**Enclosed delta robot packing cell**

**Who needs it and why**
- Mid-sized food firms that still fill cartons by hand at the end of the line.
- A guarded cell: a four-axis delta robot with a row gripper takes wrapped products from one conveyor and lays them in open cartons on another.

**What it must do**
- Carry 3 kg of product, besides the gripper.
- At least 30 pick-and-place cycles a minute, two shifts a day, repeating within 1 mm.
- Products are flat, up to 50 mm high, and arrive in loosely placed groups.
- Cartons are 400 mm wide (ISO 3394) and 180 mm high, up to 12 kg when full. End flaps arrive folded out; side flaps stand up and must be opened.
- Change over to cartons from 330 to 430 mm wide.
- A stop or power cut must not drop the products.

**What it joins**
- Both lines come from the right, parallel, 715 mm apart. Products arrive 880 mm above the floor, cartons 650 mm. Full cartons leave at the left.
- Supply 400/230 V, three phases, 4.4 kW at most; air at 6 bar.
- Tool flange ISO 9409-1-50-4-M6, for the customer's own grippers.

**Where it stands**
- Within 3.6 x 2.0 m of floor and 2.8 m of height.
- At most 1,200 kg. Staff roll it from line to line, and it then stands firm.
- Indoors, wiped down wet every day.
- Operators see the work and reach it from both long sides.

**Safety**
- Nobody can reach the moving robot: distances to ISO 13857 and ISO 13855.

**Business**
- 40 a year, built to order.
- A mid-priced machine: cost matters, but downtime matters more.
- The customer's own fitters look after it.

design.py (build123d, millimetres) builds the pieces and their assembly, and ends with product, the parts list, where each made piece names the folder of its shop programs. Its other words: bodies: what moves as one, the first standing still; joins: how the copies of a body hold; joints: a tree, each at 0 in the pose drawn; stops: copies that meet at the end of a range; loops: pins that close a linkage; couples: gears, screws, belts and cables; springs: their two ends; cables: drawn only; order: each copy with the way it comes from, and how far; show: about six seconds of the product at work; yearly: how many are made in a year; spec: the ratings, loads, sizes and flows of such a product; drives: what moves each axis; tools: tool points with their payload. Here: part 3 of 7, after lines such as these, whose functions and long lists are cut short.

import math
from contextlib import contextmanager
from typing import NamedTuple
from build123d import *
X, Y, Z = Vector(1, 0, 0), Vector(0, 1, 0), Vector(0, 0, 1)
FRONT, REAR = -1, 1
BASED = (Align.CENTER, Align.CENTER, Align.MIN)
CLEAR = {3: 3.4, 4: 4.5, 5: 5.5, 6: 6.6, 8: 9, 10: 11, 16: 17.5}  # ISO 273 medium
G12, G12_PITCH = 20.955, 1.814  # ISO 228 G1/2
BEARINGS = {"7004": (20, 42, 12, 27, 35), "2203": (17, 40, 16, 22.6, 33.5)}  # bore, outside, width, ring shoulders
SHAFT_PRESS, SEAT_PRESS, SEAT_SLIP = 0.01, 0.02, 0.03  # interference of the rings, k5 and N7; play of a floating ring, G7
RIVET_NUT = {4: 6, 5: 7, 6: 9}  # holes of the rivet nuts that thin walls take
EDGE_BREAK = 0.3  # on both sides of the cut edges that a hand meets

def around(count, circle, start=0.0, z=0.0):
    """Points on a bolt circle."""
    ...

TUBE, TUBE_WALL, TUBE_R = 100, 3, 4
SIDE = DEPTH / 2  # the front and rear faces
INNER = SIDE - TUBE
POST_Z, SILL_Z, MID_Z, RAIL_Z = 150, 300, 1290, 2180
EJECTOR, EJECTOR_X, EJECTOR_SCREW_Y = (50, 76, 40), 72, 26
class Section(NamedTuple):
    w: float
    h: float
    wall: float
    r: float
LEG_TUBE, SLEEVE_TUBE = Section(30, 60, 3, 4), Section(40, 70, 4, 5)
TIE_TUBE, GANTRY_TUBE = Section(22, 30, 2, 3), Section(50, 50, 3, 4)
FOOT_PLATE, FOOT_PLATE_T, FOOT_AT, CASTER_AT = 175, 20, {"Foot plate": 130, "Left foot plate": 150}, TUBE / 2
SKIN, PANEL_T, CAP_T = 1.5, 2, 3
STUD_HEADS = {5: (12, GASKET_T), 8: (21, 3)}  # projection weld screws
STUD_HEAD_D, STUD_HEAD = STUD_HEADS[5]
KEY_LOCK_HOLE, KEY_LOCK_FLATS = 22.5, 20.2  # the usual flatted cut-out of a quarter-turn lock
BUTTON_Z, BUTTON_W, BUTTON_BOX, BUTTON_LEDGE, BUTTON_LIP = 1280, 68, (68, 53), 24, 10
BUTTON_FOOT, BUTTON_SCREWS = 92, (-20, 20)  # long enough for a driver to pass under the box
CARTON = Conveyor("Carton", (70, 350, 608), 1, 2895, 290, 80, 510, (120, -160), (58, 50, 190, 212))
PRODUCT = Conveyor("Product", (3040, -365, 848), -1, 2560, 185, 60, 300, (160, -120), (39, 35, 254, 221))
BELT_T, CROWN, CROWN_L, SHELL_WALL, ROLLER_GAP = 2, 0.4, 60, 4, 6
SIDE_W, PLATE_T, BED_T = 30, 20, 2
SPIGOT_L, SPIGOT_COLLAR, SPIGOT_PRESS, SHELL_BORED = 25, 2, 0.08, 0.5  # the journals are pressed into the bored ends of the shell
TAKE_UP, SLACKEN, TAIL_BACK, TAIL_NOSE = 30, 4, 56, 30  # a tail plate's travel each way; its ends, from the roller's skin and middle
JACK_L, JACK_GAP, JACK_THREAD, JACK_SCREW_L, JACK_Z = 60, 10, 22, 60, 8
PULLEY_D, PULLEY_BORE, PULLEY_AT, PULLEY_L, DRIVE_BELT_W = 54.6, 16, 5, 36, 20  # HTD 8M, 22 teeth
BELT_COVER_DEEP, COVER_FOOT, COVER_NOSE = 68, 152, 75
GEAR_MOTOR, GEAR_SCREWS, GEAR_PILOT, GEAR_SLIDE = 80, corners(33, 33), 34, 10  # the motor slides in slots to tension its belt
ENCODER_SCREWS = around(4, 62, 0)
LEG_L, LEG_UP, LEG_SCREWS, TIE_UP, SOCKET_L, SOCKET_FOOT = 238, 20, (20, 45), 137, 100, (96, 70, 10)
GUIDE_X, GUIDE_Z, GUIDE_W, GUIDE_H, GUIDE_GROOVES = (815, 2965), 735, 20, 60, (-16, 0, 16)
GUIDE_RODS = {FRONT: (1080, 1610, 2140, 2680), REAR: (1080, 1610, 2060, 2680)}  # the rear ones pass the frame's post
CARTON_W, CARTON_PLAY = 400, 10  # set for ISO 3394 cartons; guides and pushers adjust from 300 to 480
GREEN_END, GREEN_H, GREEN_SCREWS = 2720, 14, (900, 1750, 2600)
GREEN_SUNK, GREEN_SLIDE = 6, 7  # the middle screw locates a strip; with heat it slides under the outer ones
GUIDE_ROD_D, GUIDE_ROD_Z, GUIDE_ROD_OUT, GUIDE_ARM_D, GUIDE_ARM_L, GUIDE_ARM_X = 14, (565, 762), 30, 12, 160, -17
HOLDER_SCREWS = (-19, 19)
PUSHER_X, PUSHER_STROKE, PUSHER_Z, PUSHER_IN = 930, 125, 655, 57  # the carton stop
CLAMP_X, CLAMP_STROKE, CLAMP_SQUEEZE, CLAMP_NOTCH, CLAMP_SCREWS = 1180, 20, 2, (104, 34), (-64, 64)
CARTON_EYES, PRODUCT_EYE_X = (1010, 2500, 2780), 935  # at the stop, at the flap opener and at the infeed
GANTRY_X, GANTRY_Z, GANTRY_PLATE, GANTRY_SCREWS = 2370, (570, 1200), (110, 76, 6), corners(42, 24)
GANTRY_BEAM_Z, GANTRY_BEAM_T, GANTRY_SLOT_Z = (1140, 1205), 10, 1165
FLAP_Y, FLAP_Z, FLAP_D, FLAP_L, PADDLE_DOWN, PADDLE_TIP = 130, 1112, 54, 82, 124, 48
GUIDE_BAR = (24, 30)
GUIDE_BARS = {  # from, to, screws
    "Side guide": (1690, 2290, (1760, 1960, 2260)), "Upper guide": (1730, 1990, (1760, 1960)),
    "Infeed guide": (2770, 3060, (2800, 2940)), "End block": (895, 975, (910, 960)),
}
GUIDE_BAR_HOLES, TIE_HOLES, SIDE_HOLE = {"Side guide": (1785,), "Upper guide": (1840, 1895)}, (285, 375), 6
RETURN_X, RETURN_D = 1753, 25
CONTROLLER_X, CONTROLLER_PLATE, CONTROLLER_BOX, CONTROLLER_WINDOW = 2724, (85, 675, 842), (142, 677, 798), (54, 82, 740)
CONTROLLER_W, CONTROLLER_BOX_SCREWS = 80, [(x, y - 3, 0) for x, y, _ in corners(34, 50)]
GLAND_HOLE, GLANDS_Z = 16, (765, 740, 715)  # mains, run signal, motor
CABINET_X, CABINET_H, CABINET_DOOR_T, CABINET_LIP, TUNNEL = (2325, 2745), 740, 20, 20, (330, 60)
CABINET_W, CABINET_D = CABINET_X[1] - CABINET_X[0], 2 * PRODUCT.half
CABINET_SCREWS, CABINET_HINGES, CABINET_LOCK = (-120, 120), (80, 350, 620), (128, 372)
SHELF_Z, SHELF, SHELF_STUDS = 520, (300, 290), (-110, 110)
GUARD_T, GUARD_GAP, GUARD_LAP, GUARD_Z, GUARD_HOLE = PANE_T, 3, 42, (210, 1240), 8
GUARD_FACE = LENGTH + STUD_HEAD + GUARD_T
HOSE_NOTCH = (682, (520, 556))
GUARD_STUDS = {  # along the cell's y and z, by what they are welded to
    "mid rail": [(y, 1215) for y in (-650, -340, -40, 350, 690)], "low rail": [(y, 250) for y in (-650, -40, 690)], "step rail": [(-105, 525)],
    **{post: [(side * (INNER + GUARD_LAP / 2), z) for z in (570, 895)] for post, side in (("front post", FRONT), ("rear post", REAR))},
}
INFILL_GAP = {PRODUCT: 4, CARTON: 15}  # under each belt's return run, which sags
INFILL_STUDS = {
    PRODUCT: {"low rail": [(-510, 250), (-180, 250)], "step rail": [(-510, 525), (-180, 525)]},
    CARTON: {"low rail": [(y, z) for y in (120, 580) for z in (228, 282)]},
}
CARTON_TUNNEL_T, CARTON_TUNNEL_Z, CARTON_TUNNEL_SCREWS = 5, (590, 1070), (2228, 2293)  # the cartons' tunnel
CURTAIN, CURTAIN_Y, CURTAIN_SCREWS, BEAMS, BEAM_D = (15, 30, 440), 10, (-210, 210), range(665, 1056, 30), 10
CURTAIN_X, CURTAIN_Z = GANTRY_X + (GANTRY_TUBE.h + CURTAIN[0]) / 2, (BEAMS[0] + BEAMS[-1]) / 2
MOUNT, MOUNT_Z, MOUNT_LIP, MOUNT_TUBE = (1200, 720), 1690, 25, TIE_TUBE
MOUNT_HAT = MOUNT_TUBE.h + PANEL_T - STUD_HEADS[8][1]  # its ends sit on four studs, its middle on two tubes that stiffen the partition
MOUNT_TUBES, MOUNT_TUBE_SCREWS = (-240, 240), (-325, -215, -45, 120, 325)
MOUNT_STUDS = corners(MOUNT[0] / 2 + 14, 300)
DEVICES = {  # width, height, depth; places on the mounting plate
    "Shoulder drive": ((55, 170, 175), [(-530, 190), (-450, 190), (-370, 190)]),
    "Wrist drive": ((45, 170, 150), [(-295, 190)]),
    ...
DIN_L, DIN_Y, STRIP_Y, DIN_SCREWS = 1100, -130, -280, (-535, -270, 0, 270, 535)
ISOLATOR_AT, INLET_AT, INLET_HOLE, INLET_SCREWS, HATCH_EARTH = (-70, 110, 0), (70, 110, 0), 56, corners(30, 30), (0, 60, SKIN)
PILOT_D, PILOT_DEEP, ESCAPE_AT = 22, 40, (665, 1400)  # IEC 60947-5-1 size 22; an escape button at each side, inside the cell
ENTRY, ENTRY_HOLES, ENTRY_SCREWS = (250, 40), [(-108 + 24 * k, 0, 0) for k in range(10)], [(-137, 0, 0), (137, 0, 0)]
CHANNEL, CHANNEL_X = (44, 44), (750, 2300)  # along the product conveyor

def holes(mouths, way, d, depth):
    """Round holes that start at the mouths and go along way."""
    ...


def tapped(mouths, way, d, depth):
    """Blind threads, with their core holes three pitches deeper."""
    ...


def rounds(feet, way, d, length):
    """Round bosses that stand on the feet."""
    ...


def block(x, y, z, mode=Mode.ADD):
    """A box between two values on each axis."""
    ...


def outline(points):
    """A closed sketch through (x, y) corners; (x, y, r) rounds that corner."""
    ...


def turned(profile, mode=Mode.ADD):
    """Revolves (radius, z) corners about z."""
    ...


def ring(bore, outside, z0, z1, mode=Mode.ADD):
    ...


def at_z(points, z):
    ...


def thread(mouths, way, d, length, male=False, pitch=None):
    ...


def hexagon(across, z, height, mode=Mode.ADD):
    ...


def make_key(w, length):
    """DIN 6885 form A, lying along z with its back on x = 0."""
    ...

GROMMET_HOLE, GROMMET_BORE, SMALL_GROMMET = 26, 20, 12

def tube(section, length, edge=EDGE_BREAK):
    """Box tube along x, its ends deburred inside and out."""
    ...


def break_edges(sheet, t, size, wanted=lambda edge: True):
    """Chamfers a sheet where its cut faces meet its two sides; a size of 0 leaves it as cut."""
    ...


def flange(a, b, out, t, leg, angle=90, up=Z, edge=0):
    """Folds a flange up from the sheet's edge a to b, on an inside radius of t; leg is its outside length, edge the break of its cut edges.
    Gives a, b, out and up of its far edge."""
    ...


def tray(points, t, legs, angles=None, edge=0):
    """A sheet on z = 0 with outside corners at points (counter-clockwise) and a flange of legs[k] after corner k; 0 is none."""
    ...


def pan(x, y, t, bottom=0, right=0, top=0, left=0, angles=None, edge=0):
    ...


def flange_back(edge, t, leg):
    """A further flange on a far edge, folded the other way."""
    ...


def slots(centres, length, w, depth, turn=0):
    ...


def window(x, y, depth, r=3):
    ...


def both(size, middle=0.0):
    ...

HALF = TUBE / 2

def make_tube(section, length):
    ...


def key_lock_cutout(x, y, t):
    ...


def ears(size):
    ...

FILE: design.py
def make_vacuum_block(port):
    w, l, h = EJECTOR
    with BuildPart() as body:
        Box(w, l, h, align=BASED)
        fillet(body.edges().filter_by(Axis.Y), 4)
        holes([(0, -l / 2, h / 2)], Y, port, 8)
        holes([(-w / 2, y, h / 2) for y in (-12, 12)], X, 12, 6)
        holes([(0, -EJECTOR_SCREW_Y, 0), (0, EJECTOR_SCREW_Y, 0)], Z, CLEAR[4], h)
        holes([(0, -EJECTOR_SCREW_Y, h), (0, EJECTOR_SCREW_Y, h)], -Z, 8, 5)
    return body.part


# ================================================================ Conveyors; plates have x along the belt, y up, z inward


def local(c, x):
    """A place along the cell, in a conveyor's own frame."""
    return (x - c.drive[0]) * c.way


def side_section(c):
    return Section(SIDE_W, c.roller, TUBE_WALL, TUBE_R)


def side_ends(c):
    return c.roller / 2 + 6, c.length - c.roller / 2 - 2 * SLACKEN


def rows(c, xs):
    """Pairs of screws on a conveyor's side."""
    return [(x, side * (c.roller / 2 - 14), 0) for x in xs for side in (-1, 1)]


def head_screws(c):
    return rows(c, (c.roller / 2 + 18, c.roller / 2 + 48))


def jack_x(c):
    return c.length - c.roller / 2 - TAIL_BACK - JACK_GAP - JACK_L / 2


def tail_screws(c):
    return rows(c, [c.length - c.roller / 2 - TAIL_BACK + 8 + TAKE_UP])


def jack_screws(c):
    return rows(c, (jack_x(c) - 18, jack_x(c) + 18))


def conveyor_side(c, side, wall=(), top=()):
    """One side tube, with the rivet nuts' holes (x, z, d) of its outer wall and (x, d) of its top; x is the conveyor's."""
    start, end = side_ends(c)
    with BuildPart() as part:
        tube(side_section(c), end - start)
        for x, z, d in [(x, z, 6) for x, z, _ in head_screws(c) + tail_screws(c) + jack_screws(c)] + list(wall):
            holes([(x - start, side * SIDE_W / 2, z)], -Y * side, RIVET_NUT[d], TUBE_WALL)
        for x, d in top:
            holes([(x - start, 0, c.roller / 2)], -Z, RIVET_NUT[d], TUBE_WALL)
    return part.part


PUSHER_SCREWS, EYE_SCREWS, CONTROLLER_SCREWS = (-18, 18), (-13, 13), (-30, 30)
CARTON_WALL = {side: [(local(CARTON, x + u), 0, 5) for x in GUIDE_RODS[side] for u in HOLDER_SCREWS]
               + [(local(CARTON, GANTRY_X + x), z, 6) for x, z, _ in GANTRY_SCREWS] + [(local(CARTON, x), 0, 5) for x in CARTON_TUNNEL_SCREWS] for side in (FRONT, REAR)}
CABINET_MID = sum(CABINET_X) / 2
PRODUCT_TOP = [(local(PRODUCT, x), 5) for x in (*GUIDE_BARS["Side guide"][2], *GUIDE_BARS["Infeed guide"][2], *[CABINET_MID + u for u in CABINET_SCREWS])]


def make_carton_front_side():
    return conveyor_side(CARTON, -1, CARTON_WALL[FRONT])


def make_carton_rear_side():
    pusher = [(local(CARTON, PUSHER_X + u), 0, 6) for u in PUSHER_SCREWS]
    return conveyor_side(CARTON, 1, CARTON_WALL[REAR] + pusher, [(local(CARTON, x + u), 4) for x in CARTON_EYES for u in EYE_SCREWS])


def make_product_front_side():
    controller = [(local(PRODUCT, CONTROLLER_X + u), CONTROLLER_PLATE[2] - 10 - PRODUCT.drive[2], 5) for u in CONTROLLER_SCREWS]
    return conveyor_side(PRODUCT, 1, controller, PRODUCT_TOP + [(local(PRODUCT, x), 5) for x in GUIDE_BARS["End block"][2]])


def make_product_rear_side():
    return conveyor_side(PRODUCT, -1, (), PRODUCT_TOP + [(local(PRODUCT, PRODUCT_EYE_X + u), 4) for u in EYE_SCREWS])


def bed(c):
    """One half of the slider bed, welded between the sides; z runs down."""
    start, end = side_ends(c)
    with BuildPart() as part:
        pan((0, (end - start) / 2 - 1), both(2 * (c.half - SIDE_W)), BED_T, bottom=c.roller - 22, top=c.roller - 22)
    return part.part


def make_carton_bed():
    return bed(CARTON)


def make_product_bed():
    return bed(PRODUCT)


def shell_seat(c):
    """The radius of a shell's bored ends."""
    return c.roller / 2 - SHELL_WALL + SHELL_BORED


def shell_profile(c):
    r, half, seat = c.roller / 2, c.half - ROLLER_GAP, shell_seat(c)
    end = [(r, half - CROWN_L), (r - CROWN, half), (seat, half), (seat, half - SPIGOT_L - 1), (r - SHELL_WALL, half - SPIGOT_L - 1)]
    return end + [(x, -z) for x, z in end[::-1]]


def roller_shell(c):
    with BuildPart() as shell:
        turned(shell_profile(c))
    return shell.part


def make_carton_roller():
    return roller_shell(CARTON)


def make_product_roller():
    return roller_shell(PRODUCT)


JOURNAL, JOURNAL_L = BEARINGS["2203"][0] + SHAFT_PRESS, BEARINGS["2203"][2]
FIXED_SEAT = (BEARINGS["2203"][1] - SEAT_PRESS, JOURNAL_L)  # diameter and depth, beside the pulley
FLOATING_SEAT = (BEARINGS["2203"][1] + SEAT_SLIP, JOURNAL_L + 1)  # the other bearings slide by what the welded frame's width varies
SHAFT_END = PLATE_T + PULLEY_AT + PULLEY_L
PULLEY_KEY, PULLEY_KEY_L, PULLEY_KEY_Z = 5, 20, PLATE_T + PULLEY_AT + 14


def journal_blank(c, long):
    """A roller's end, from the bearing's shoulder: a spigot that is pressed into the shell up to its collar, and the stub."""
    spigot, collar, r = shell_seat(c) + SPIGOT_PRESS / 2, c.roller / 2 - 1, JOURNAL / 2
    back, face = -ROLLER_GAP - SPIGOT_L, SPIGOT_COLLAR - ROLLER_GAP
    stub = [(PULLEY_BORE / 2, SHAFT_END - 0.5), (PULLEY_BORE / 2 - 0.5, SHAFT_END), (0, SHAFT_END)]
    with BuildPart() as blank:
        turned([(0, back), (spigot - 0.5, back), (spigot, back + 2), (spigot, -ROLLER_GAP), (collar, -ROLLER_GAP), (collar, face), (11, face), (11, 0), (r, 0),
                (r, JOURNAL_L), (PULLEY_BORE / 2, JOURNAL_L + 1), *(stub if long else [(0, JOURNAL_L + 1)])])
    return blank.part


def drive_journal(c):
    with BuildPart() as journal:
        add(journal_blank(c, True))
        with Locations((PULLEY_BORE / 2 - 3, 0, PULLEY_KEY_Z)):
            add(make_key(PULLEY_KEY, PULLEY_KEY_L), mode=Mode.SUBTRACT)
    return journal.part


def make_carton_journal():
    return journal_blank(CARTON, False)


def make_product_journal():
    return journal_blank(PRODUCT, False)


def make_carton_drive_journal():
    return drive_journal(CARTON)


def make_product_drive_journal():
    return drive_journal(PRODUCT)


def bearing_seat(d, deep):
    turned([(0, PLATE_T - deep), (d / 2, PLATE_T - deep), (d / 2, PLATE_T - 0.5), (d / 2 + 0.5, PLATE_T), (0, PLATE_T)], Mode.SUBTRACT)
    holes([(0, 0, 0)], Z, 30, PLATE_T)

def head_plate(c):
    r = c.roller / 2
    with BuildPart() as plate:
        with BuildSketch() as plan:
            Circle(r + 7)
            add(outline([(0, -r), (r + 60, -r, 3), (r + 60, r, 3), (0, r)]))
            fillet(plan.vertices().filter_by(lambda v: 1 < v.X < r), 20)
        extrude(amount=PLATE_T)
        bearing_seat(*FLOATING_SEAT)
        holes(head_screws(c), Z, CLEAR[6], PLATE_T)
        tapped(ENCODER_SCREWS, Z, 4, 10)
    return plate.part


def make_carton_head_plate():
    return head_plate(CARTON)


def make_product_head_plate():
    return head_plate(PRODUCT)


BEARING_LID, BEARING_LID_BOSS = (72, 3), (44, 8)


def bearing_lid_blank():
    (d, t), (boss, high) = BEARING_LID, BEARING_LID_BOSS
    with BuildPart() as blank:
        turned([(0, 0), (d / 2, 0), (d / 2, t), (boss / 2, t), (boss / 2, high - 1), (boss / 2 - 1, high), (0, high)])
    return blank.part


def make_bearing_lid():
    with BuildPart() as lid:
        add(bearing_lid_blank())
        holes(ENCODER_SCREWS, Z, CLEAR[4], BEARING_LID[1])
    return lid.part


def cover_outline(c, inset=0.0):
    nose, top, back, low = (v - inset for v in c.cover)
    return [(-nose, top), (-nose, top - COVER_NOSE + 1.5 * inset), (back - COVER_FOOT + 2 * inset, -low), (back, -low), (back, top)]


def cover_screws(c):
    return [(x, c.cover[1] - SKIN, PLATE_T / 2) for x in (40, c.cover[2] - 30)]


COVER_END_SCREWS = [(CARTON.cover[2] - SKIN - 1, y, PLATE_T / 2) for y in (20, -100)]
MOTOR_SIDE_HOLES = [(CARTON.motor[0] - 55, CARTON.motor[1] + y, 0) for y in (-25, 40)]
COVER_FOOT_SCREWS = [(CARTON.motor[0], SKIN - CARTON.cover[3], PLATE_T / 2)]


def drive_plate(c, end_screws=(), foot_screws=(), open_holes=()):
    """The cover lies on its top edge and its foot, and stands 1 mm clear of the rest."""
    points, out = cover_outline(c, SKIN + 1), (1, 0, -1, -1, 1)
    with BuildPart() as plate:
        extrude(outline([(x, y + more, 5) for (x, y), more in zip(points, out)]), PLATE_T, dir=Z)
        bearing_seat(*FIXED_SEAT)
        turn = math.degrees(math.atan2(c.motor[1], c.motor[0]))
        slots([c.motor], GEAR_PILOT + 1 + GEAR_SLIDE, GEAR_PILOT + 1, PLATE_T, turn)
        slots([(c.motor[0] + x, c.motor[1] + y) for x, y, _ in GEAR_SCREWS], CLEAR[6] + GEAR_SLIDE, CLEAR[6], PLATE_T, turn)
        holes([*head_screws(c), *open_holes], Z, CLEAR[6], PLATE_T)
        tapped(cover_screws(c), -Y, 5, 11)
        for mouth in end_screws:
            tapped([mouth], -X, 5, 11)
        for mouth in foot_screws:
            tapped([mouth], Y, 5, 11)
    return plate.part


def make_carton_drive_plate():
    return drive_plate(CARTON, COVER_END_SCREWS, COVER_FOOT_SCREWS, MOTOR_SIDE_HOLES)


def make_product_drive_plate():
    return drive_plate(PRODUCT)


def belt_cover(c, back, edge, foot_screws=()):
    with BuildPart() as cover:
        tray(cover_outline(c), SKIN, [BELT_COVER_DEEP] * 3 + [back, BELT_COVER_DEEP], edge=edge)
        holes([(x, y, BELT_COVER_DEEP - z) for x, y, z in cover_screws(c)], Y, CLEAR[5], SKIN)
        for x, y, z in foot_screws:
            holes([(x, y, BELT_COVER_DEEP - z)], -Y, CLEAR[5], SKIN)
    return cover.part


def make_carton_belt_cover(edge=EDGE_BREAK):
    """Open at its back, so that it slides off past the frame's post."""
    return belt_cover(CARTON, 0, edge, COVER_FOOT_SCREWS)


def make_cover_end(edge=EDGE_BREAK):
    """Stays on the drive plate and closes the cover's back; x runs outward from the conveyor's side."""
    _, top, _, low = CARTON.cover
    with BuildPart() as end:
        block((0, BELT_COVER_DEEP - 2 * SKIN), (2 * SKIN - low, top - 2 * SKIN), (0, SKIN))
        break_edges(end, SKIN, edge)
        holes([(z, y, 0) for _, y, z in COVER_END_SCREWS], Z, CLEAR[5], SKIN)
    return end.part


def make_product_belt_cover(edge=EDGE_BREAK):
    return belt_cover(PRODUCT, BELT_COVER_DEEP, edge)


def tail_plate(c, nose_holes=()):
    r = c.roller / 2
    with BuildPart() as plate:
        extrude(outline([(-r - TAIL_BACK, -r, 2), (TAIL_NOSE, -r, 2), (TAIL_NOSE, r, 2), (-r - TAIL_BACK, r, 2)]), PLATE_T, dir=Z)
        bearing_seat(*FLOATING_SEAT)
        slots([(x - c.length + (SLACKEN - TAKE_UP) / 2, y) for x, y, _ in tail_screws(c)], TAKE_UP + SLACKEN + CLEAR[6], CLEAR[6], PLATE_T)
        for mouth in nose_holes:
            holes([mouth], Z, 5, PLATE_T)
    return plate.part


def make_carton_tail_plate():
    return tail_plate(CARTON, [(x, side * y, 0) for x, y in ((-4, 33), (22, 22)) for side in (-1, 1)])


def make_product_tail_plate():
    return tail_plate(PRODUCT)


def jack_block(c):
    with BuildPart() as part:
        block(both(JACK_L), both(c.roller - 8), (0, PLATE_T))
        holes([(x - jack_x(c), y, 0) for x, y, _ in jack_screws(c)], Z, CLEAR[6], PLATE_T)
        holes([(-JACK_L / 2, 0, JACK_Z)], X, CLEAR[8], JACK_L - JACK_THREAD)
        holes([(JACK_L / 2, 0, JACK_Z)], -X, 8, JACK_THREAD)
    return part.part


def make_carton_jack_block():
    return jack_block(CARTON)


def make_product_jack_block():
    return jack_block(PRODUCT)


def make_band(length, d, t, w):
    """A closed belt round two wheels of diameter d, the first at the origin."""
    with BuildPart() as band:
        with BuildSketch(Plane.XY.offset(-w / 2)):
            with Locations((length / 2, 0)):
                SlotCenterToCenter(length, d + 2 * t)
                SlotCenterToCenter(length, d, mode=Mode.SUBTRACT)
        extrude(amount=w)
    return band.part


def make_pulley():
    r, bore = PULLEY_D / 2, PULLEY_BORE / 2
    with BuildPart() as pulley:
        turned([(bore, 0), (r + 3, 0), (r + 3, 2), (r, 2), (r, 24), (r + 3, 24), (r + 3, 26), (20, 26), (20, PULLEY_L), (bore, PULLEY_L)])
        block((0, bore + 2.3), both(PULLEY_KEY), (0, PULLEY_L), Mode.SUBTRACT)
        holes([(0, 0, PULLEY_L - 5)], -X, 5, 20)
    return pulley.part


def make_gearhead():
    """From its mounting face; the shaft leaves along +z."""
    with BuildPart() as head:
        block(both(GEAR_MOTOR), both(GEAR_MOTOR), (-60, 0))
        fillet(head.edges().filter_by(Axis.Z), 4)
        rounds([(0, 0, 0)], Z, GEAR_PILOT - 0.04, 4)
        holes([(0, 0, 4)], -Z, PULLEY_BORE + 0.1, 54)
        holes([(0, 0, -20)], -Z, 50.2, 20.2)
        holes(GEAR_SCREWS, -Z, 6, 14)
    return head.part


def make_belt_motor():
    with BuildPart() as motor:
        block(both(GEAR_MOTOR - 2), both(GEAR_MOTOR - 2), (-190, -60))
        chamfer(motor.edges().filter_by(Axis.Z), 12)
        block(both(30), (GEAR_MOTOR / 2 - 1, GEAR_MOTOR / 2 + 10), (-170, -135))
    return motor.part


def make_gearhead_shaft():
    r = PULLEY_BORE / 2
    with BuildPart() as shaft:
        turned([(0, -49.8), (r, -49.8), (r, -40.1), (25, -40.1), (25, -20.1), (r, -20.1), (r, SHAFT_END), (0, SHAFT_END)])
        block((0, r + 2), both(PULLEY_KEY), both(PULLEY_KEY_L, PULLEY_KEY_Z))
    return shaft.part


def make_belt_encoder():
    with BuildPart() as encoder:
        turned([(8.1, 0), (36, 0), (36, 2), (25, 2), (25, 50), (0, 50), (0, 46), (8.1, 46)])
        holes(ENCODER_SCREWS[::2], Z, CLEAR[4], 2)
    return encoder.part


def make_leg():
    with BuildPart() as leg:
        tube(LEG_TUBE, LEG_L)
        holes([(x, -LEG_TUBE.w / 2, 0) for x in LEG_SCREWS], Y, RIVET_NUT[6], LEG_TUBE.wall)
    return leg.part


SOCKET_SLOT = (LEG_UP + sum(LEG_SCREWS) / 2, 64)


def make_leg_socket():
    with BuildPart() as socket:
        tube(SLEEVE_TUBE, SOCKET_L)
        with BuildSketch(Plane.XZ.offset(SLEEVE_TUBE.w / 2)):
            with Locations((SOCKET_SLOT[0], 0)):
                SlotOverall(SOCKET_SLOT[1], CLEAR[6])
        extrude(amount=-SLEEVE_TUBE.wall, mode=Mode.SUBTRACT)
    return socket.part


def make_socket_foot():
    with BuildPart() as foot:
        Box(*SOCKET_FOOT, align=BASED)
        fillet(foot.edges().filter_by(Axis.Z), 5)
    return foot.part


def make_carton_tie():
    with BuildPart() as tie:
        tube(TIE_TUBE, 2 * (CARTON.half - SIDE_W))
        holes([(x, TIE_TUBE.w / 2, 0) for x in TIE_HOLES], -Y, SIDE_HOLE, TIE_TUBE.wall)
    return tie.part


def make_product_tie():
    return make_tube(TIE_TUBE, 2 * (PRODUCT.half - SIDE_W))


# ================================================================ Carton guides, stop and clamp

_w, _h = GUIDE_W / 2, GUIDE_H / 2
_flank = [(_w, -_h), *[(_w - deep, z + up) for z in GUIDE_GROOVES for deep, up in ((0, -2.5), (2, -1.5), (2, 1.5), (0, 2.5))], (_w, _h)]
GUIDE_SECTION = _flank + [(-y, -z) for y, z in _flank]
GUIDE_VOIDS = [[(-y, side * z0), (y, side * z0), (y, side * z1), (-y, side * z1)] for y, z0, z1 in [(_w - 4.5, 7, _h - 5)] for side in (-1, 1)]
GUIDE_ARM_HOLES = [(x + GUIDE_ARM_X - GUIDE_X[0], -GUIDE_W / 2, 0) for x in sorted({*GUIDE_RODS[FRONT], *GUIDE_RODS[REAR]})]


def make_guide_rail():
    with BuildPart() as rail:
        extrude(Plane.YZ * outline(GUIDE_SECTION), GUIDE_X[1] - GUIDE_X[0], dir=X)
        for void in GUIDE_VOIDS:
            extrude(Plane.YZ * outline(void), GUIDE_X[1] - GUIDE_X[0], dir=X, mode=Mode.SUBTRACT)
        chamfer(rail.edges().filter_by(Axis.X, reverse=True), EDGE_BREAK)
        holes(GUIDE_ARM_HOLES, Y, 8, GUIDE_W)
        holes([(x - GUIDE_X[0], 0, GUIDE_H / 2) for x in GREEN_SCREWS], -Z, 4, 5)
        holes([(CURTAIN_X - GUIDE_X[0], -GUIDE_W / 2, z - GUIDE_Z) for z in BEAMS if abs(z - GUIDE_Z) < GUIDE_H / 2], Y, BEAM_D, GUIDE_W)  # for the light curtain
    return rail.part


def make_clamp_rail():
    """The rear guide rail; the clamp's plate bridges its notch."""
    x, low = CLAMP_X - GUIDE_X[0], -GUIDE_H / 2
    with BuildPart() as rail:
        add(make_guide_rail())
        block(both(CLAMP_NOTCH[0], x), both(GUIDE_W), (low, low + CLAMP_NOTCH[1]), Mode.SUBTRACT)
        holes([(x + u, 0, low) for u in CLAMP_SCREWS], Z, 4, 5)
    return rail.part


def screwed_bar(length, w, h, xs, d, sunk):
    """A plastic bar on z = 0, with counterbored holes along it."""
    with BuildPart() as bar:
        block((0, length), both(w), (0, h))
        holes([(x, 0, h) for x in xs], -Z, CLEAR[d], h)
        holes([(x, 0, h) for x in xs], -Z, 2 * d, sunk)
    return bar.part


def make_green_strip():
    first, middle, last = [x - GUIDE_X[0] for x in GREEN_SCREWS]
    with BuildPart() as strip:
        add(screwed_bar(GREEN_END - GUIDE_X[0], GUIDE_W, GREEN_H, [middle], 4, GREEN_SUNK))
        for w, depth in ((8, GREEN_SUNK), (CLEAR[4], GREEN_H)):  # for an M4 screw's head and for its shank
            with BuildSketch(Plane.XY.offset(GREEN_H)):
                with Locations((first, 0), (last, 0)):
                    SlotCenterToCenter(GREEN_SLIDE, w)
            extrude(amount=-depth, mode=Mode.SUBTRACT)
    return strip.part


def guide_bar(name):
    (start, end, xs), (w, h) = GUIDE_BARS[name], GUIDE_BAR
    with BuildPart() as bar:
        add(screwed_bar(end - start, w, h, [x - start for x in xs], 5, 10))
        for x in GUIDE_BAR_HOLES.get(name, ()):
            holes([(x - start, -w / 2, h / 2)], Y, SIDE_HOLE, w)
    return bar.part


def make_side_guide():
    return guide_bar("Side guide")


def make_upper_guide():
    return guide_bar("Upper guide")


def make_infeed_guide():
    return guide_bar("Infeed guide")


def make_end_block():
    return guide_bar("End block")


def make_rod_holder():
    with BuildPart() as holder:
        turned([(0, 0), (25, 0), (25, 6), (13, 6), (13, 46, 3), (0, 46)])
        holes([(0, -20, GUIDE_ROD_OUT)], Y, GUIDE_ROD_D, 40)
        block(both(2), (-20, 20), (GUIDE_ROD_OUT, 50), Mode.SUBTRACT)
        rounds([(-15, 0, 41)], X, 7, 30)
        holes([(x, 0, 0) for x in HOLDER_SCREWS], Z, CLEAR[5], 6)
    return holder.part


def make_guide_post():
    with BuildPart() as rod:
        Cylinder(GUIDE_ROD_D / 2, GUIDE_ROD_Z[1] - GUIDE_ROD_Z[0], align=BASED)
    return rod.part


def make_cross_clamp():
    with BuildPart() as clamp:
        block((GUIDE_ARM_X - 16, 18), both(26), both(28))
        chamfer(clamp.edges().filter_by(Axis.Y), 4)
        holes([(0, 0, -14)], Z, GUIDE_ROD_D, 28)
        holes([(GUIDE_ARM_X, -13, 0)], Y, GUIDE_ARM_D, 26)
        rounds([(12, -16, 0)], Y, 8, 32)
        rounds([(GUIDE_ARM_X - 11, 0, -16)], Z, 7, 32)
    return clamp.part


def make_guide_arm():
    r = GUIDE_ARM_D / 2
    with BuildPart() as arm:
        turned([(0, -14), (3.2, -14), (4, -13.2), (4, -2.5), (3.1, -2.5), (3.1, 0), (r, 0), (r, GUIDE_ARM_L - 1), (r - 1, GUIDE_ARM_L), (0, GUIDE_ARM_L)])
    return arm.part


PUSHER_W, PUSHER_H, PUSHER_DEAD, PUSHER_RODS, PUSHER_T = 50, 30, 40, (-14, 14), 5  # twin-rod cylinders
PUSHER_FIXINGS, CLAMP_FIXINGS = [(0, 85, 0), (0, 145, 0)], [(0, 20, 0), (0, 50, 0)]
PUSHER_ROW = [PUSHER_FIXINGS[0][1] - PUSHER_IN + 20 * k for k in range(6)]  # the cylinder moves back for wider cartons
PUSHER_PLATE, PUSHER_PAD_T = 8, 15
CLAMP_BACK = CLAMP_STROKE - CARTON_PLAY - CLAMP_SQUEEZE + PUSHER_PAD_T + PUSHER_PLATE  # its cylinder, from the face of the rail


def make_pusher_bracket():
    """From its top outer corner: y is up, z runs away from the conveyor."""
    with BuildPart() as bracket:
        pan(both(60), (CARTON.drive[2] - 16 - PUSHER_Z, 0), PUSHER_T, top=PUSHER_ROW[-1] + 10)
        holes([(x, CARTON.drive[2] - PUSHER_Z, 0) for x in PUSHER_SCREWS], Z, CLEAR[6], PUSHER_T)
        holes([(0, 0, z) for z in PUSHER_ROW], -Y, 5, PUSHER_T)
    return bracket.part


def make_clamp_plate():
    """From the face of the rail that it hangs under."""
    ear, tail = CLAMP_SCREWS[1] + 11, CLAMP_BACK + CLAMP_FIXINGS[1][1] + 15
    half = [(ear, 1, 3), (ear, GUIDE_W, 3), (PUSHER_W / 2 + 5, 2 * GUIDE_W, 10), (PUSHER_W / 2 + 5, tail, 5)]
    with BuildPart() as plate:
        extrude(outline(half + [(-x, y, r) for x, y, r in half[::-1]]), PUSHER_T, dir=Z)
        holes([(x, GUIDE_W / 2, 0) for x in CLAMP_SCREWS], Z, CLEAR[4], PUSHER_T)
        holes([(0, CLAMP_BACK + y, 0) for _, y, _ in CLAMP_FIXINGS], Z, 5, PUSHER_T)
    return plate.part


def make_pusher_cylinder(stroke, fixings):
    with BuildPart() as body:
        block(both(PUSHER_W), (5, 5 + stroke + PUSHER_DEAD), (0, PUSHER_H))
        holes([(x, 5, PUSHER_H / 2) for x in PUSHER_RODS], Y, 10.1, stroke + PUSHER_DEAD - 6)
        holes(fixings, Z, CLEAR[5], PUSHER_H)
    return body.part


def make_pusher_rod(stroke):
    with BuildPart() as rod:
        block(both(PUSHER_W), (-PUSHER_PLATE, 5), (1, PUSHER_H - 1))
        rounds([(x, 5, PUSHER_H / 2) for x in PUSHER_RODS], Y, 10, stroke + PUSHER_DEAD - 7)
        holes([(x, -PUSHER_PLATE, PUSHER_H / 2) for x in PUSHER_RODS], Y, 5, 11)
    return rod.part


def make_pusher_pad():
    mouths = [(x, 0, PUSHER_PAD_T) for x in PUSHER_RODS]
    with BuildPart() as pad:
        Box(100, PUSHER_H - 2, PUSHER_PAD_T, align=BASED)
        holes(mouths, -Z, CLEAR[5], PUSHER_PAD_T)
        holes(mouths, -Z, 10, 7)
    return pad.part


def make_photo_eye():
    with BuildPart() as eye:
        Box(36, 20, 22, align=BASED)
        holes([(x, 0, 0) for x in EYE_SCREWS], Z, CLEAR[4], 22)
        holes([(0, -10, 13), (0, 9, 13)], Y, 10, 1)
    return eye.part


RETURN_DROP = BELT_T + RETURN_D / 2


def make_return_lug():
    with BuildPart() as lug:
        extrude(outline([(-24, 0), (-10, -39, 6), (10, -39, 6), (24, 0)]), CAP_T, dir=Z)
        slots([(0, -RETURN_DROP - 4)], 15, CLEAR[6], CAP_T, 90)
    return lug.part


RETURN_L = 2 * (PRODUCT.half - 5 - CAP_T)


def make_return_bar():
    with BuildPart() as bar:
        Cylinder(RETURN_D / 2, RETURN_L, align=BASED)
        tapped([(0, 0, 0)], Z, 6, 16)
        tapped([(0, 0, RETURN_L)], -Z, 6, 16)
    return bar.part


def make_controller_plate():
    """y is the height above the floor less the window's middle."""
    (w, z0, z1), (ww, wh, z) = CONTROLLER_PLATE, CONTROLLER_WINDOW
    with BuildPart() as plate:
        extrude(outline([(-w / 2, z0 - z, 2), (w / 2, z0 - z, 2), (w / 2, z1 - z, 2), (-w / 2, z1 - z, 2)]), CAP_T, dir=Z)
        window(both(ww), both(wh), CAP_T, 1)
        holes([(x, z1 - 10 - z, 0) for x in CONTROLLER_SCREWS], Z, CLEAR[5], CAP_T)
        holes(CONTROLLER_BOX_SCREWS, Z, CLEAR[3], CAP_T)
    return plate.part


def make_controller_box():
    """One half, from the middle of its floor: y runs into the conveyor, z up."""
    deep, z0, z1 = CONTROLLER_BOX
    with BuildPart() as box:
        pan((0, CONTROLLER_W / 2), both(deep), SKIN, right=z1 - z0)
    return box.part


def make_controller_frame():
    """The box's mouth, which takes the plate's four screws."""
    (_, z0, z1), (ww, wh, z) = CONTROLLER_BOX, CONTROLLER_WINDOW
    with BuildPart() as frame:
        block(both(CONTROLLER_W), (z0 - z, z1 - z), (0, CAP_T))
        window(both(ww + 4), both(wh + 4), CAP_T, 1)
        holes(CONTROLLER_BOX_SCREWS, Z, 3, CAP_T)
    return frame.part


def make_controller_lid():
    """The box's top and back, welded between its sides; z runs down."""
    deep, z0, z1 = CONTROLLER_BOX
    with BuildPart() as lid:
        pan(both(CONTROLLER_W - 2 * SKIN - 0.2), both(deep), SKIN, bottom=z1 - z0 - SKIN - 0.2)
        chamfer(lid.edges().filter_by(Axis.Y).group_by(Axis.Z)[-1], SKIN)
        holes([(0, -deep / 2, z1 - z) for z in GLANDS_Z], Y, GLAND_HOLE, SKIN)
    return lid.part


def make_box_gland():
    r = GLAND_HOLE / 2 - 0.1
    with BuildPart() as gland:
        turned([(0, -SKIN - 4), (r - 0.5, -SKIN - 4), (r + 0.6, -SKIN), (r, -SKIN), (r, 0), (r, 16), (6, 20), (0, 20)])
        hexagon(19, 0, 14)
        holes([(0, 0, 20)], -Z, 8.5, 30)
    return gland.part


def make_snap_in(w, h, front, wall, deep, rim=4):
    """A panel unit: a bezel before z = 0, a body through the wall, and barbs behind it."""
    with BuildPart() as unit:
        block(both(w + 2 * rim), both(h + 2 * rim), (-front, 0))
        block(both(w - 0.4), both(h - 0.4), (0, deep))
        chamfer(unit.edges().filter_by(Axis.Z), 1)
        block(both(w + 1), both(h / 3), (wall, wall + 3))
    return unit.part


def make_grille(w, h, deep):
    """A filter fan or outlet filter with its louvres."""
    with BuildPart() as grille:
        add(make_snap_in(w, h, 6, PANEL_T, deep, 10))
        for k in range(int(h // 12)):
            block(both(w - 16), both(6, 12 * k + 8 - h / 2), (-6, deep), Mode.SUBTRACT)
    return grille.part


# ================================================================ Flap opener

GANTRY_Y = CARTON.half + GANTRY_PLATE[2] + GANTRY_TUBE.w / 2
GANTRY_BEAM_SCREWS = (GANTRY_BEAM_Z[0] + 16, GANTRY_BEAM_Z[1] - 18)
HANGER_SCREWS, FLAP_SCREWS, PADDLE_SCREWS = (-16, 16), around(2, 38, 0), (-12, 12)
FLAP_HUB, FLAP_SHAFT = (60, 26, 36), 10


def make_gantry_post():
    with BuildPart() as post:
        tube(GANTRY_TUBE, GANTRY_Z[1] - GANTRY_Z[0])
        holes([(GANTRY_Z[1] - GANTRY_Z[0] - 30, GANTRY_TUBE.w / 2, 0)], -Y, SIDE_HOLE, GANTRY_TUBE.wall)
        holes([(z - GANTRY_Z[0], 0, GANTRY_TUBE.h / 2) for z in GANTRY_BEAM_SCREWS], -Z, RIVET_NUT[6], GANTRY_TUBE.wall)
        holes([(CURTAIN_Z + z - GANTRY_Z[0], -CURTAIN_Y, GANTRY_TUBE.h / 2) for z in CURTAIN_SCREWS], -Z, RIVET_NUT[4], GANTRY_TUBE.wall)
    return post.part


def make_gantry_foot():
    with BuildPart() as foot:
        Box(*GANTRY_PLATE, align=BASED)
        fillet(foot.edges().filter_by(Axis.Z), 4)
        holes(GANTRY_SCREWS, Z, CLEAR[6], GANTRY_PLATE[2])
    return foot.part


def make_gantry_beam(edge=EDGE_BREAK):
    """From the height of its slots."""
    with BuildPart() as beam:
        block(both(2 * GANTRY_Y + 70), [z - GANTRY_SLOT_Z for z in GANTRY_BEAM_Z], (0, GANTRY_BEAM_T))
        slots([(-FLAP_Y - 30, 0), (FLAP_Y + 30, 0)], 220, 7.5, GANTRY_BEAM_T)
        break_edges(beam, GANTRY_BEAM_T, edge)
        holes([(x, z - GANTRY_SLOT_Z, 0) for x in (-GANTRY_Y, GANTRY_Y) for z in GANTRY_BEAM_SCREWS], Z, CLEAR[6], GANTRY_BEAM_T)
    return beam.part


def make_flap_hanger():
    """From the actuator's axis."""
    top = GANTRY_BEAM_Z[1] - FLAP_Z
    with BuildPart() as hanger:
        extrude(outline([(-30, -34, 5), (30, -34, 5), (30, top, 2), (-30, top, 2)]), GANTRY_BEAM_T, dir=Z)
        holes([(0, 0, 0)], Z, 16, GANTRY_BEAM_T)
        holes(FLAP_SCREWS, Z, CLEAR[5], GANTRY_BEAM_T)
        holes([(x, GANTRY_SLOT_Z - FLAP_Z, 0) for x in HANGER_SCREWS], Z, 6, GANTRY_BEAM_T)
    return hanger.part


def make_flap_actuator():
    r = FLAP_D / 2
    with BuildPart() as body:
        turned([(5.05, 0), (r, 0), (r, 22 - FLAP_L), (20, 22 - FLAP_L), (20, 6 - FLAP_L), (15, 6 - FLAP_L), (15, -FLAP_L), (0, -FLAP_L),
                (0, -55), (5.05, -55), (5.05, -45.1), (12.1, -45.1), (12.1, -19.9), (5.05, -19.9)])
        holes(FLAP_SCREWS, -Z, 5, 12)
    return body.part


def make_flap_shaft():
    r = FLAP_SHAFT / 2
    with BuildPart() as shaft:
        turned([(0, -54), (r, -54), (r, -45), (12, -45), (12, -20), (r, -20), (r, 42), (0, 42)])
        block((-r, r), (-r, 1 - r), (18, 42), Mode.SUBTRACT)
    return shaft.part


def make_paddle_hub():
    l, w, h = FLAP_HUB
    with BuildPart() as hub:
        block(both(w), both(h), (0, l))
        holes([(0, 0, 0)], Z, FLAP_SHAFT, 28)
        holes([(0, -h / 2, 16)], Y, 5, h / 2 - 3)
        holes([(-w / 2, 11, l / 2 + z) for z in PADDLE_SCREWS], X, 4, w)
    return hub.part


def make_paddle():
    """From the height of its axis; the tip folds toward z."""
    with BuildPart() as paddle:
        extrude(outline([(-23, 26, 4), (-23, 22 - PADDLE_DOWN), (-30, 6 - PADDLE_DOWN), (-30, -PADDLE_DOWN), (30, -PADDLE_DOWN),
                         (30, 6 - PADDLE_DOWN), (23, 22 - PADDLE_DOWN), (23, 26, 4)]), PANEL_T, dir=Z)
        flange((-30, -PADDLE_DOWN, 0), (30, -PADDLE_DOWN, 0), -Y, PANEL_T, PADDLE_TIP, 45)
        slots([(x, -10) for x in PADDLE_SCREWS], 56, CLEAR[4], PANEL_T, 90)
    return paddle.part


# ================================================================ Guards of the infeed end; x and y are the cell's y and z

LANES = {CARTON: both(2 * CARTON.half, CARTON.drive[1]), PRODUCT: (PRODUCT.drive[1] - PRODUCT.half, PRODUCT.drive[1] + PRODUCT.half + CHANNEL[0])}


def stud_points(studs):
    return [(y, z, 0) for points in studs.values() for y, z in points]


def make_end_guard():
    """It is lowered over both conveyors; the front stop button's bracket passes its corner."""
    (low, top), edge, r = GUARD_Z, INNER + GUARD_LAP, 5
    (p0, p1), (c0, c1) = [(a - GUARD_GAP, b + GUARD_GAP) for a, b in (LANES[PRODUCT], LANES[CARTON])]
    hood, channel, roof = PRODUCT.drive[2] + PRODUCT.roller / 2 + TUNNEL[1] + GUARD_GAP, PRODUCT.drive[2] + CHANNEL[1] / 2 - 5, CARTON_TUNNEL_Z[1] - CARTON_TUNNEL_T
    hoses, (under, over) = HOSE_NOTCH
    bracket = (HALF + BUTTON_W / 2 + 4 - SIDE, BUTTON_Z - BUTTON_FOOT - 8)
    with BuildPart() as guard:
        extrude(outline([(-edge, low, r), (p0, low), (p0, hood, r), (p1 - CHANNEL[0], hood, r), (p1 - CHANNEL[0], channel), (p1, channel, r), (p1, low),
                         (c0, low), (c0, roof, r), (c1, roof, r), (c1, over), (hoses, over, r), (hoses, under, r), (c1, under), (c1, low),
                         (edge, low, r), (edge, top, r), (bracket[0], top, r), (*bracket, r), (-edge, bracket[1], r)]), GUARD_T, dir=Z)
        holes(stud_points(GUARD_STUDS), Z, GUARD_HOLE, GUARD_T)
    return guard.part


def infill(c):
    """Closes the end guard under a conveyor."""
    (y0, y1), top = LANES[c], c.drive[2] - c.roller / 2 - BELT_T - INFILL_GAP[c]
    with BuildPart() as panel:
        extrude(outline([(y0, GUARD_Z[0], 3), (y1, GUARD_Z[0], 3), (y1, top, 3), (y0, top, 3)]), GUARD_T, dir=Z)
        holes(stud_points(INFILL_STUDS[c]), Z, GUARD_HOLE, GUARD_T)
    return panel.part


def make_carton_infill():
    return infill(CARTON)


def make_product_infill():
    return infill(PRODUCT)


def make_carton_tunnel():
    """From its roof, at the end guard; z runs down. Its walls pass over the flap opener's feet."""
    length, w, high = GANTRY_X + GANTRY_TUBE.h / 2 - GUARD_FACE, 2 * (CARTON.half + CARTON_TUNNEL_T), CARTON_TUNNEL_Z[1] - CARTON_TUNNEL_Z[0]
    foot = (GANTRY_X - GANTRY_PLATE[0] / 2 - GUARD_GAP - GUARD_FACE, CARTON_TUNNEL_Z[1] - CARTON.drive[2] - GANTRY_PLATE[1] / 2 - GUARD_GAP)
    with BuildPart() as tunnel:
        pan((0, length), both(w), CARTON_TUNNEL_T, bottom=high, top=high)
        extrude(Plane.XZ * outline([(*foot, 8), (length, foot[1]), (length, high), (foot[0], high)]), w, both=True, mode=Mode.SUBTRACT)
        holes([(x - GUARD_FACE, -w / 2, CARTON_TUNNEL_Z[1] - CARTON.drive[2]) for x in CARTON_TUNNEL_SCREWS], Y, CLEAR[6], w)
    return tunnel.part


def make_product_hood():
    """From the side cabinet's wall to the end guard; z runs down."""
    with BuildPart() as hood:
        pan((GUARD_FACE + 1 - CABINET_X[0], 0), both(CABINET_D), SKIN, bottom=TUNNEL[1] + SKIN, top=TUNNEL[1] + SKIN)
    return hood.part


def make_light_bar():
    """Sender or receiver of the light curtain, from its middle; it looks along y."""
    with BuildPart() as bar:
        Box(*CURTAIN)
        holes([(0, CURTAIN[1] / 2, z - CURTAIN_Z) for z in BEAMS], -Y, BEAM_D, 1)
        holes([(-CURTAIN[0] / 2, 0, z) for z in CURTAIN_SCREWS], X, CLEAR[4], CURTAIN[0])
    return bar.part


# ================================================================ Side cabinet

CABINET_PORT, SHELF_HOLE = (150, 120, 0), (-100, 100, 0)  # cable ways in the rear wall and the shelf
CAMERA_SCREWS, RING_LAMP_SCREWS, VISION, VISION_AT = around(2, 60, 90), around(4, 120, 45), (70, 150, 50), 100
SHELF_SCREWS = CAMERA_SCREWS + [(VISION_AT + x, y, 0) for x, y, _ in ears(VISION)]


def make_cabinet_body(edge=EDGE_BREAK):
    """From its rear wall: y is up, z runs to the front."""
    with BuildPart() as body:
        pan(both(CABINET_W), (0, CABINET_H), SKIN, right=CABINET_D - SKIN, left=CABINET_D - SKIN)
        block(both(CABINET_W), (0, TUNNEL[1]), both(TUNNEL[0], CABINET_D / 2), Mode.SUBTRACT)
        break_edges(body, SKIN, edge)
        holes([CABINET_PORT], Z, GROMMET_HOLE, SKIN)
    return body.part


def make_cabinet_jamb():
    with BuildPart() as jamb:
        block(both(CABINET_LIP), (0, CABINET_H), (0, SKIN))
    return jamb.part


def make_cabinet_top():
    """z runs down."""
    with BuildPart() as top:
        pan(both(CABINET_W - 2 * SKIN - 0.4), both(CABINET_D - 2 * SKIN - 0.4), SKIN, *[CABINET_LIP] * 4)
    return top.part


def make_cabinet_foot():
    with BuildPart() as foot:
        block(both(CABINET_W - 8 * SKIN), both(SIDE_W - 2 * SKIN), (0, CAP_T))
        holes([(x, 0, 0) for x in CABINET_SCREWS], Z, CLEAR[5], CAP_T)
    return foot.part


def make_cabinet_door(edge=EDGE_BREAK):
    """x runs against the cell's."""
    with BuildPart() as door:
        pan(both(CABINET_W), (3, CABINET_H), SKIN, *[CABINET_DOOR_T] * 4, edge=edge)
        key_lock_cutout(-CABINET_LOCK[0], CABINET_LOCK[1], SKIN)
    return door.part


HINGE_OPENS = 80


def make_hinge_pin():
    with BuildPart() as half:
        turned([(0, 0), (5, 0), (5, 20), (2.5, 20), (2.5, 40.1), (4, 40.1), (4, 42), (0, 42)])
        block((3, 6), (1, 16), (0, 20))
    return half.part


def make_hinge_barrel():
    with BuildPart() as half:
        ring(5.1, 10, 20, 40)
        block((3, 6), (-16, -1), (20.5, 40))
    return half.part


def make_lock_housing(wall):
    """Its two flats keep it from turning in the sheet."""
    neck, barb = KEY_LOCK_HOLE / 2 - 0.15, KEY_LOCK_HOLE / 2 + 0.5
    with BuildPart() as housing:
        turned([(6.05, -20), (15, -20), (18, -14), (18, 0), (neck, 0), (neck, wall), (barb, wall), (10.5, wall + 4), (10.5, CABINET_DOOR_T), (6.05, CABINET_DOOR_T)])
        for side in (-1, 1):
            block(both(KEY_LOCK_HOLE), (side * (KEY_LOCK_FLATS / 2 - 0.1), side * KEY_LOCK_HOLE), (0, CABINET_DOOR_T), Mode.SUBTRACT)
    return housing.part


CAM_Z = CABINET_DOOR_T + 1 + SKIN + 0.6  # with play behind the jamb


def make_lock_core():
    with BuildPart() as core:
        turned([(0, -22), (8, -22), (8, -20.1), (6, -20.1), (6, CABINET_DOOR_T + 0.1), (9, CABINET_DOOR_T + 0.1), (9, CAM_Z), (0, CAM_Z)])
        block(both(8), both(8), (CAM_Z, CAM_Z + 2.8))
        block(both(2), both(9), (-22, -16), Mode.SUBTRACT)
        holes([(0, 0, CAM_Z + 3)], -Z, 5, 11)
    return core.part


def make_lock_cam():
    with BuildPart() as cam:
        block((CABINET_LOCK[0] + 8 - CABINET_W / 2, 9), both(16), (0, 3))
        block(both(8.1), both(8.1), (0, 3), Mode.SUBTRACT)
    return cam.part


def make_camera_shelf():
    """From the camera's axis; z is up, the fixing flange lies at +y."""
    back = CABINET_D / 2 - SKIN - STUD_HEAD
    with BuildPart() as shelf:
        pan(both(SHELF[0]), (back - SHELF[1], back), PANEL_T, bottom=15, top=60)
        holes([(0, 0, 0)], Z, 40, PANEL_T)
        holes(SHELF_SCREWS, Z, RIVET_NUT[4], PANEL_T)
        holes(RING_LAMP_SCREWS, Z, CLEAR[4], PANEL_T)
        holes([(x, back, 42) for x in SHELF_STUDS], -Y, 7, PANEL_T)
        holes([SHELF_HOLE], Z, GROMMET_HOLE, PANEL_T)
    return shelf.part


def make_camera():
    with BuildPart() as camera:
        block(both(44), both(44), (0, 60))
        block(both(44), both(72), (0, 3))
        rounds([(0, 0, 0)], -Z, 34, 45)
        holes(CAMERA_SCREWS, Z, CLEAR[4], 3)
    return camera.part


def make_ring_lamp():
    with BuildPart() as lamp:
        ring(84, 150, -25, 0)
        holes(RING_LAMP_SCREWS, -Z, 4, 10)
    return lamp.part


# ================================================================ Controls

MOUNT_SCREWS = [(x, y + v, 0) for size, at in DEVICES.values() for x, y in at for _, v, _ in ears(size)] + [(x, y, 0) for x in DIN_SCREWS for y in (DIN_Y, STRIP_Y)]
MOUNT_FIXINGS = {x: [(x, y, 0) for y in MOUNT_TUBE_SCREWS] for x in MOUNT_TUBES}
MOUNT_TUBE_Z = (MID_Z + 2 * PANEL_T, RAIL_Z - 2 * PANEL_T)

def make_mounting_plate():
    """From its face; z runs back to the partition."""
    with BuildPart() as plate:
        edges = pan(both(MOUNT[0]), both(MOUNT[1]), PANEL_T, right=MOUNT_HAT - 2 * PANEL_T, left=MOUNT_HAT - 2 * PANEL_T)
        for edge in (edges[1], edges[3]):
            flange_back(edge, PANEL_T, 28)
        for side in (-1, 1):
            flange(*[(x, side * MOUNT[1] / 2, PANEL_T) for x in both(MOUNT[0] - 6 * PANEL_T)], Y * side, PANEL_T, MOUNT_LIP, up=-Z)
        holes(sum(MOUNT_FIXINGS.values(), []), Z, CLEAR[6], PANEL_T)
        holes(at_z(MOUNT_STUDS, MOUNT_HAT), -Z, CLEAR[8], PANEL_T)
        holes([(-x, y, 0) for x, y, _ in MOUNT_SCREWS], Z, RIVET_NUT[4], PANEL_T)
    return plate.part


def make_mounting_tube():
    with BuildPart() as upright:
        tube(MOUNT_TUBE, MOUNT_TUBE_Z[1] - MOUNT_TUBE_Z[0])
        holes([(MOUNT_Z + y - MOUNT_TUBE_Z[0], 0, MOUNT_TUBE.h / 2) for y in MOUNT_TUBE_SCREWS], -Z, RIVET_NUT[5], MOUNT_TUBE.wall)
    return upright.part


def make_device(size):
    """A unit that is screwed on by two ears, with its plugs on the face."""
    w, h, d = size
    with BuildPart() as device:
        block(both(w), both(h), (0, d - 8))
        block(both(w * 0.5), (-0.42 * h, -0.08 * h), (0, d))
        block(both(w * 0.5), (0.08 * h, 0.42 * h), (0, d))
        block(both(20), both(h + 30), (0, 3))
        holes(ears(size), Z, CLEAR[4], 3)
    return device.part


def make_din_rail():
    """EN 60715 top-hat rail, 35 x 7.5."""
    half = [(13.5, 0), (13.5, 6.5), (17.5, 6.5), (17.5, 7.5), (12.5, 7.5), (12.5, 1)]
    with BuildPart() as rail:
        extrude(Plane.YZ.offset(-DIN_L / 2) * outline(half + [(-y, z) for y, z in half[::-1]]), DIN_L, dir=X)
        holes([(x, 0, 0) for x in DIN_SCREWS], Z, CLEAR[4], 1)
    return rail.part


def make_din_gear(size):
    """A unit that snaps over the top-hat rail."""
    w, h, d = size
    with BuildPart() as gear:
        block(both(w), both(h), (4, 0.7 * d))
        block(both(w), both(0.55 * h), (4, d))
        block(both(w), both(35.1), (6.5, 7.5), Mode.SUBTRACT)
        block(both(w), both(34), (4, 6.5), Mode.SUBTRACT)
    return gear.part


def make_entry_plate():
    with BuildPart() as plate:
        block(both(ENTRY[0] + 40), both(ENTRY[1]), (0, 8))
        holes(ENTRY_HOLES, Z, 17, 8)
        holes(ENTRY_SCREWS, Z, CLEAR[4], 8)
    return plate.part


def make_air_inlet():
    """Bulkhead coupling: ISO 228 G1/2 outside, 12 mm hose inside."""
    with BuildPart() as inlet:
        hexagon(34, 0, 9)
        turned([(0, -26), (11, -26), (11, -12), (14, -12), (14, 0), (13, 0), (13, 32), (0, 32)])
        holes([(0, 0, -26)], Z, 12, 58)
        holes([(0, 0, 32)], -Z, G12, 14)
    return inlet.part


def make_earth_lug():
    with BuildPart() as lug:
        ring(8.4, 15, 0, 1)
        block((-16, -6), both(5), (0, 1))
        rounds([(-12, 0, 3)], -X, 6, 10)
    return lug.part


INLET_DEEP = 60


def panel_flange():
    """The square flange of the inlet and the isolator, with the shrouded terminals behind it."""
    block(both(75), both(75), (0, 5))
    rounds([(0, 0, 0)], -Z, INLET_HOLE - 2, INLET_DEEP)
    holes(INLET_SCREWS, Z, CLEAR[4], 5)


def make_mains_inlet():
    with BuildPart() as inlet:
        panel_flange()
        ring(56, 63, 5, 55)
        rounds(around(5, 30, -90, 5), Z, 6, 45)
    return inlet.part


def make_isolator():
    with BuildPart() as switch:
        panel_flange()
        rounds([(0, 0, 5)], Z, 62, 10)
        holes([(0, 0, 15)], -Z, 10.1, 30)
        holes([(0, 0, -15)], -Z, 16.1, 4.2)
    return switch.part


def make_isolator_handle():
    with BuildPart() as handle:
        turned([(0, -19.1), (8, -19.1), (8, -15.1), (5, -15.1), (5, 15.1), (24, 15.1), (24, 20), (0, 20)])
        block(both(12), both(56), (20, 38))
        holes([(-6, 18, 29)], X, 8, 12)  # for a padlock
    return handle.part


def make_pilot(head, high):
    """A button, key switch or socket in a 22 mm hole."""
    r = PILOT_D / 2
    with BuildPart() as pilot:
        turned([(0, -PILOT_DEEP), (r - 1, -PILOT_DEEP), (r - 1, -14), (r, -14), (r, 0), (14.5, 0), (14.5, 8), (head / 2, 9), (head / 2, high, 1), (0, high)])
    return pilot.part


# ================================================================ Where each copy lies, and in what order it goes in

pieces, places, bodies = {}, {}, {"frame": []}
joins, joints, stops, loops, couples, springs, drives = [], [], [], [], [], [], []
order = [[]]
STAINLESS, ALUMINIUM, ACETAL = "stainless steel 304", "aluminium 6061-T6", "acetal (POM)"
STEEL_LOOK, ALU_LOOK, ANODISED, BLACK_ANODISED = "stainless steel", "aluminium", "#b9babc anodised aluminium", "black anodised aluminium"


def made(material, finish, *names, **more):
    for name in names:
        pieces[name] = {"folder": name.lower().replace(" ", "_").replace("-", "_"), "material": material, "finish": finish, **more}


def bought(name, what, finish=None, material=None, grams=None, **more):
    pieces[name] = {"bought": what, **{k: v for k, v in (("finish", finish), ("material", material), ("grams", grams)) if v}, **more}


def axes(origin, z, x=None):
    return Location(Plane(origin, x_dir=x, z_dir=z))


def spot(frame, point=(0, 0, 0)):
    return (frame * Pos(point)).position


def along(frame, way):
    return spot(frame, way) - spot(frame)


def put(piece, at, body="frame"):
    """One more copy of a piece; gives its name."""
    places.setdefault(piece, []).append(at)
    copy = f"{piece}-{len(places[piece])}"
    bodies.setdefault(body, []).append(copy)
    return copy


def step(copies, *path, **more):
    """The copies go in together; path is their way out, as moves from their place."""
    way = {"from": path[0].normalized(), "travel": path[0].length} if len(path) == 1 else {"path": list(path)} if path else {}
    order[-1].append({"put": list(copies), **way, **more})
    return copies


def fit(piece, at, *path, body="frame", **more):
    return step([put(piece, at, body)], *path, **more)[0]


def fit_all(piece, frame, points, out, travel, body="frame", then=()):
    """Copies that stand along out at points of a frame, and come from there; then: the rest of their way out."""
    return step([put(piece, frame * axes(p, out), body) for p in points], along(frame, out) * travel, *then)


def screws(kind, d, length, frame, seats, out, body="frame", then=(), locked=False):
    """Screws whose heads bear at seats; those that fly with arms and tool are locked."""
    name = f"{kind} screw M{d}x{length}" + ", thread lock" * (locked or body.startswith(("arm", "platform", "tool", "inner shaft")))
    bought(name, f"{dict(Cap='ISO4762', Button='ISO7380', Set='ISO4026')[kind]} M{d}x{length}", STEEL_LOOK, STAINLESS)
    return fit_all(name, frame, seats, out, length + 3, body, then)


def dowels(d, length, frame, feet, out, travel, into, body="frame"):
    name = f"Dowel {d}x{length}"
    bought(name, f"ISO2338 {d}x{length}", STEEL_LOOK)
    join("press", into, *fit_all(name, frame, feet, out, travel, body))


def rivet_nuts(into, d, frame, mouths, out, wall=TUBE_WALL):
    name = f"Rivet nut M{d} for {wall} mm"
    bought(name, f"knurled flush rivet nut M{d}, hole {RIVET_NUT[d]}, grip to 3", STEEL_LOOK, STAINLESS, {4: 1.3, 5: 1.9, 6: 3.8}[d],
           threads=thread([(0, 0, -wall - 2)], -Z, d, 1.25 * d), set=True)
    join("crimp", into, *fit_all(name, frame, mouths, out, 16))


def join(how, first, *others):
    joins.extend([other, first, how] for other in others)


@contextmanager
def group(name, *path):
    """What is built aside first, and then goes in as one."""
    order.append([])
    yield
    steps = order.pop()
    order[-1].append({"group": name, "steps": steps})
    step([f"@{name}"], *path)


def joint(name, kind, on, moves, at, axis, **more):
    joints.append({"name": name, "type": kind, "on": on, "moves": moves, "at": at, "axis": axis, **more})


def bearing(size, at, fixed, turning):
    what = {"7004": "angular contact ball bearing 7004, 20 x 42 x 12, 30 degrees, sealed", "2203": "self-aligning ball bearing 2203-2RS, 17 x 40 x 16"}[size]
    for part, grams in (("outer", 48), ("inner", 24)):
        bought(f"Bearing {size} {part} ring", what, "steel", "steel", grams)
    return put(f"Bearing {size} outer ring", at, fixed), put(f"Bearing {size} inner ring", at, turning)


# ---------------------------------------------------------------- Frame: TIG welded, ground flush and brushed

made(STAINLESS, STEEL_LOOK, "Post", "Button post", "Top rail", "Cross rail", "Left top rail", "Left mid rail", "Right top rail", "Right mid rail",
     "Bay rail", "Sill", "Header", "Robot beam", "Step rail", "Step post", "Robot pad", "Rail cap", "Lamp bracket", "Lamp filler", "Front panel",
     "Rear panel", "Air recess", "Bay floor", "Partition", "Mounting tube", "Cable tray", "Socket foot", "Leg socket", "Sill pin")
for name, foot in FOOT_AT.items():
    made(STAINLESS, STEEL_LOOK, name, threads=thread([(foot, foot, 0), (CASTER_AT, CASTER_AT, 0)], Z, 16, FOOT_PLATE_T))
for d, (head, high) in STUD_HEADS.items():
    bought(f"Weld stud M{d}", f"projection weld screw M{d}x16, head {head}", STEEL_LOOK, STAINLESS, {5: 4, 8: 13}[d], threads=thread([(0, 0, high)], Z, d, 16, male=True))
unit = "heavy-duty swivel caster 75 mm with brake, cast polyamide wheel, M16 stem, 400 kg"  # any three carry the cell
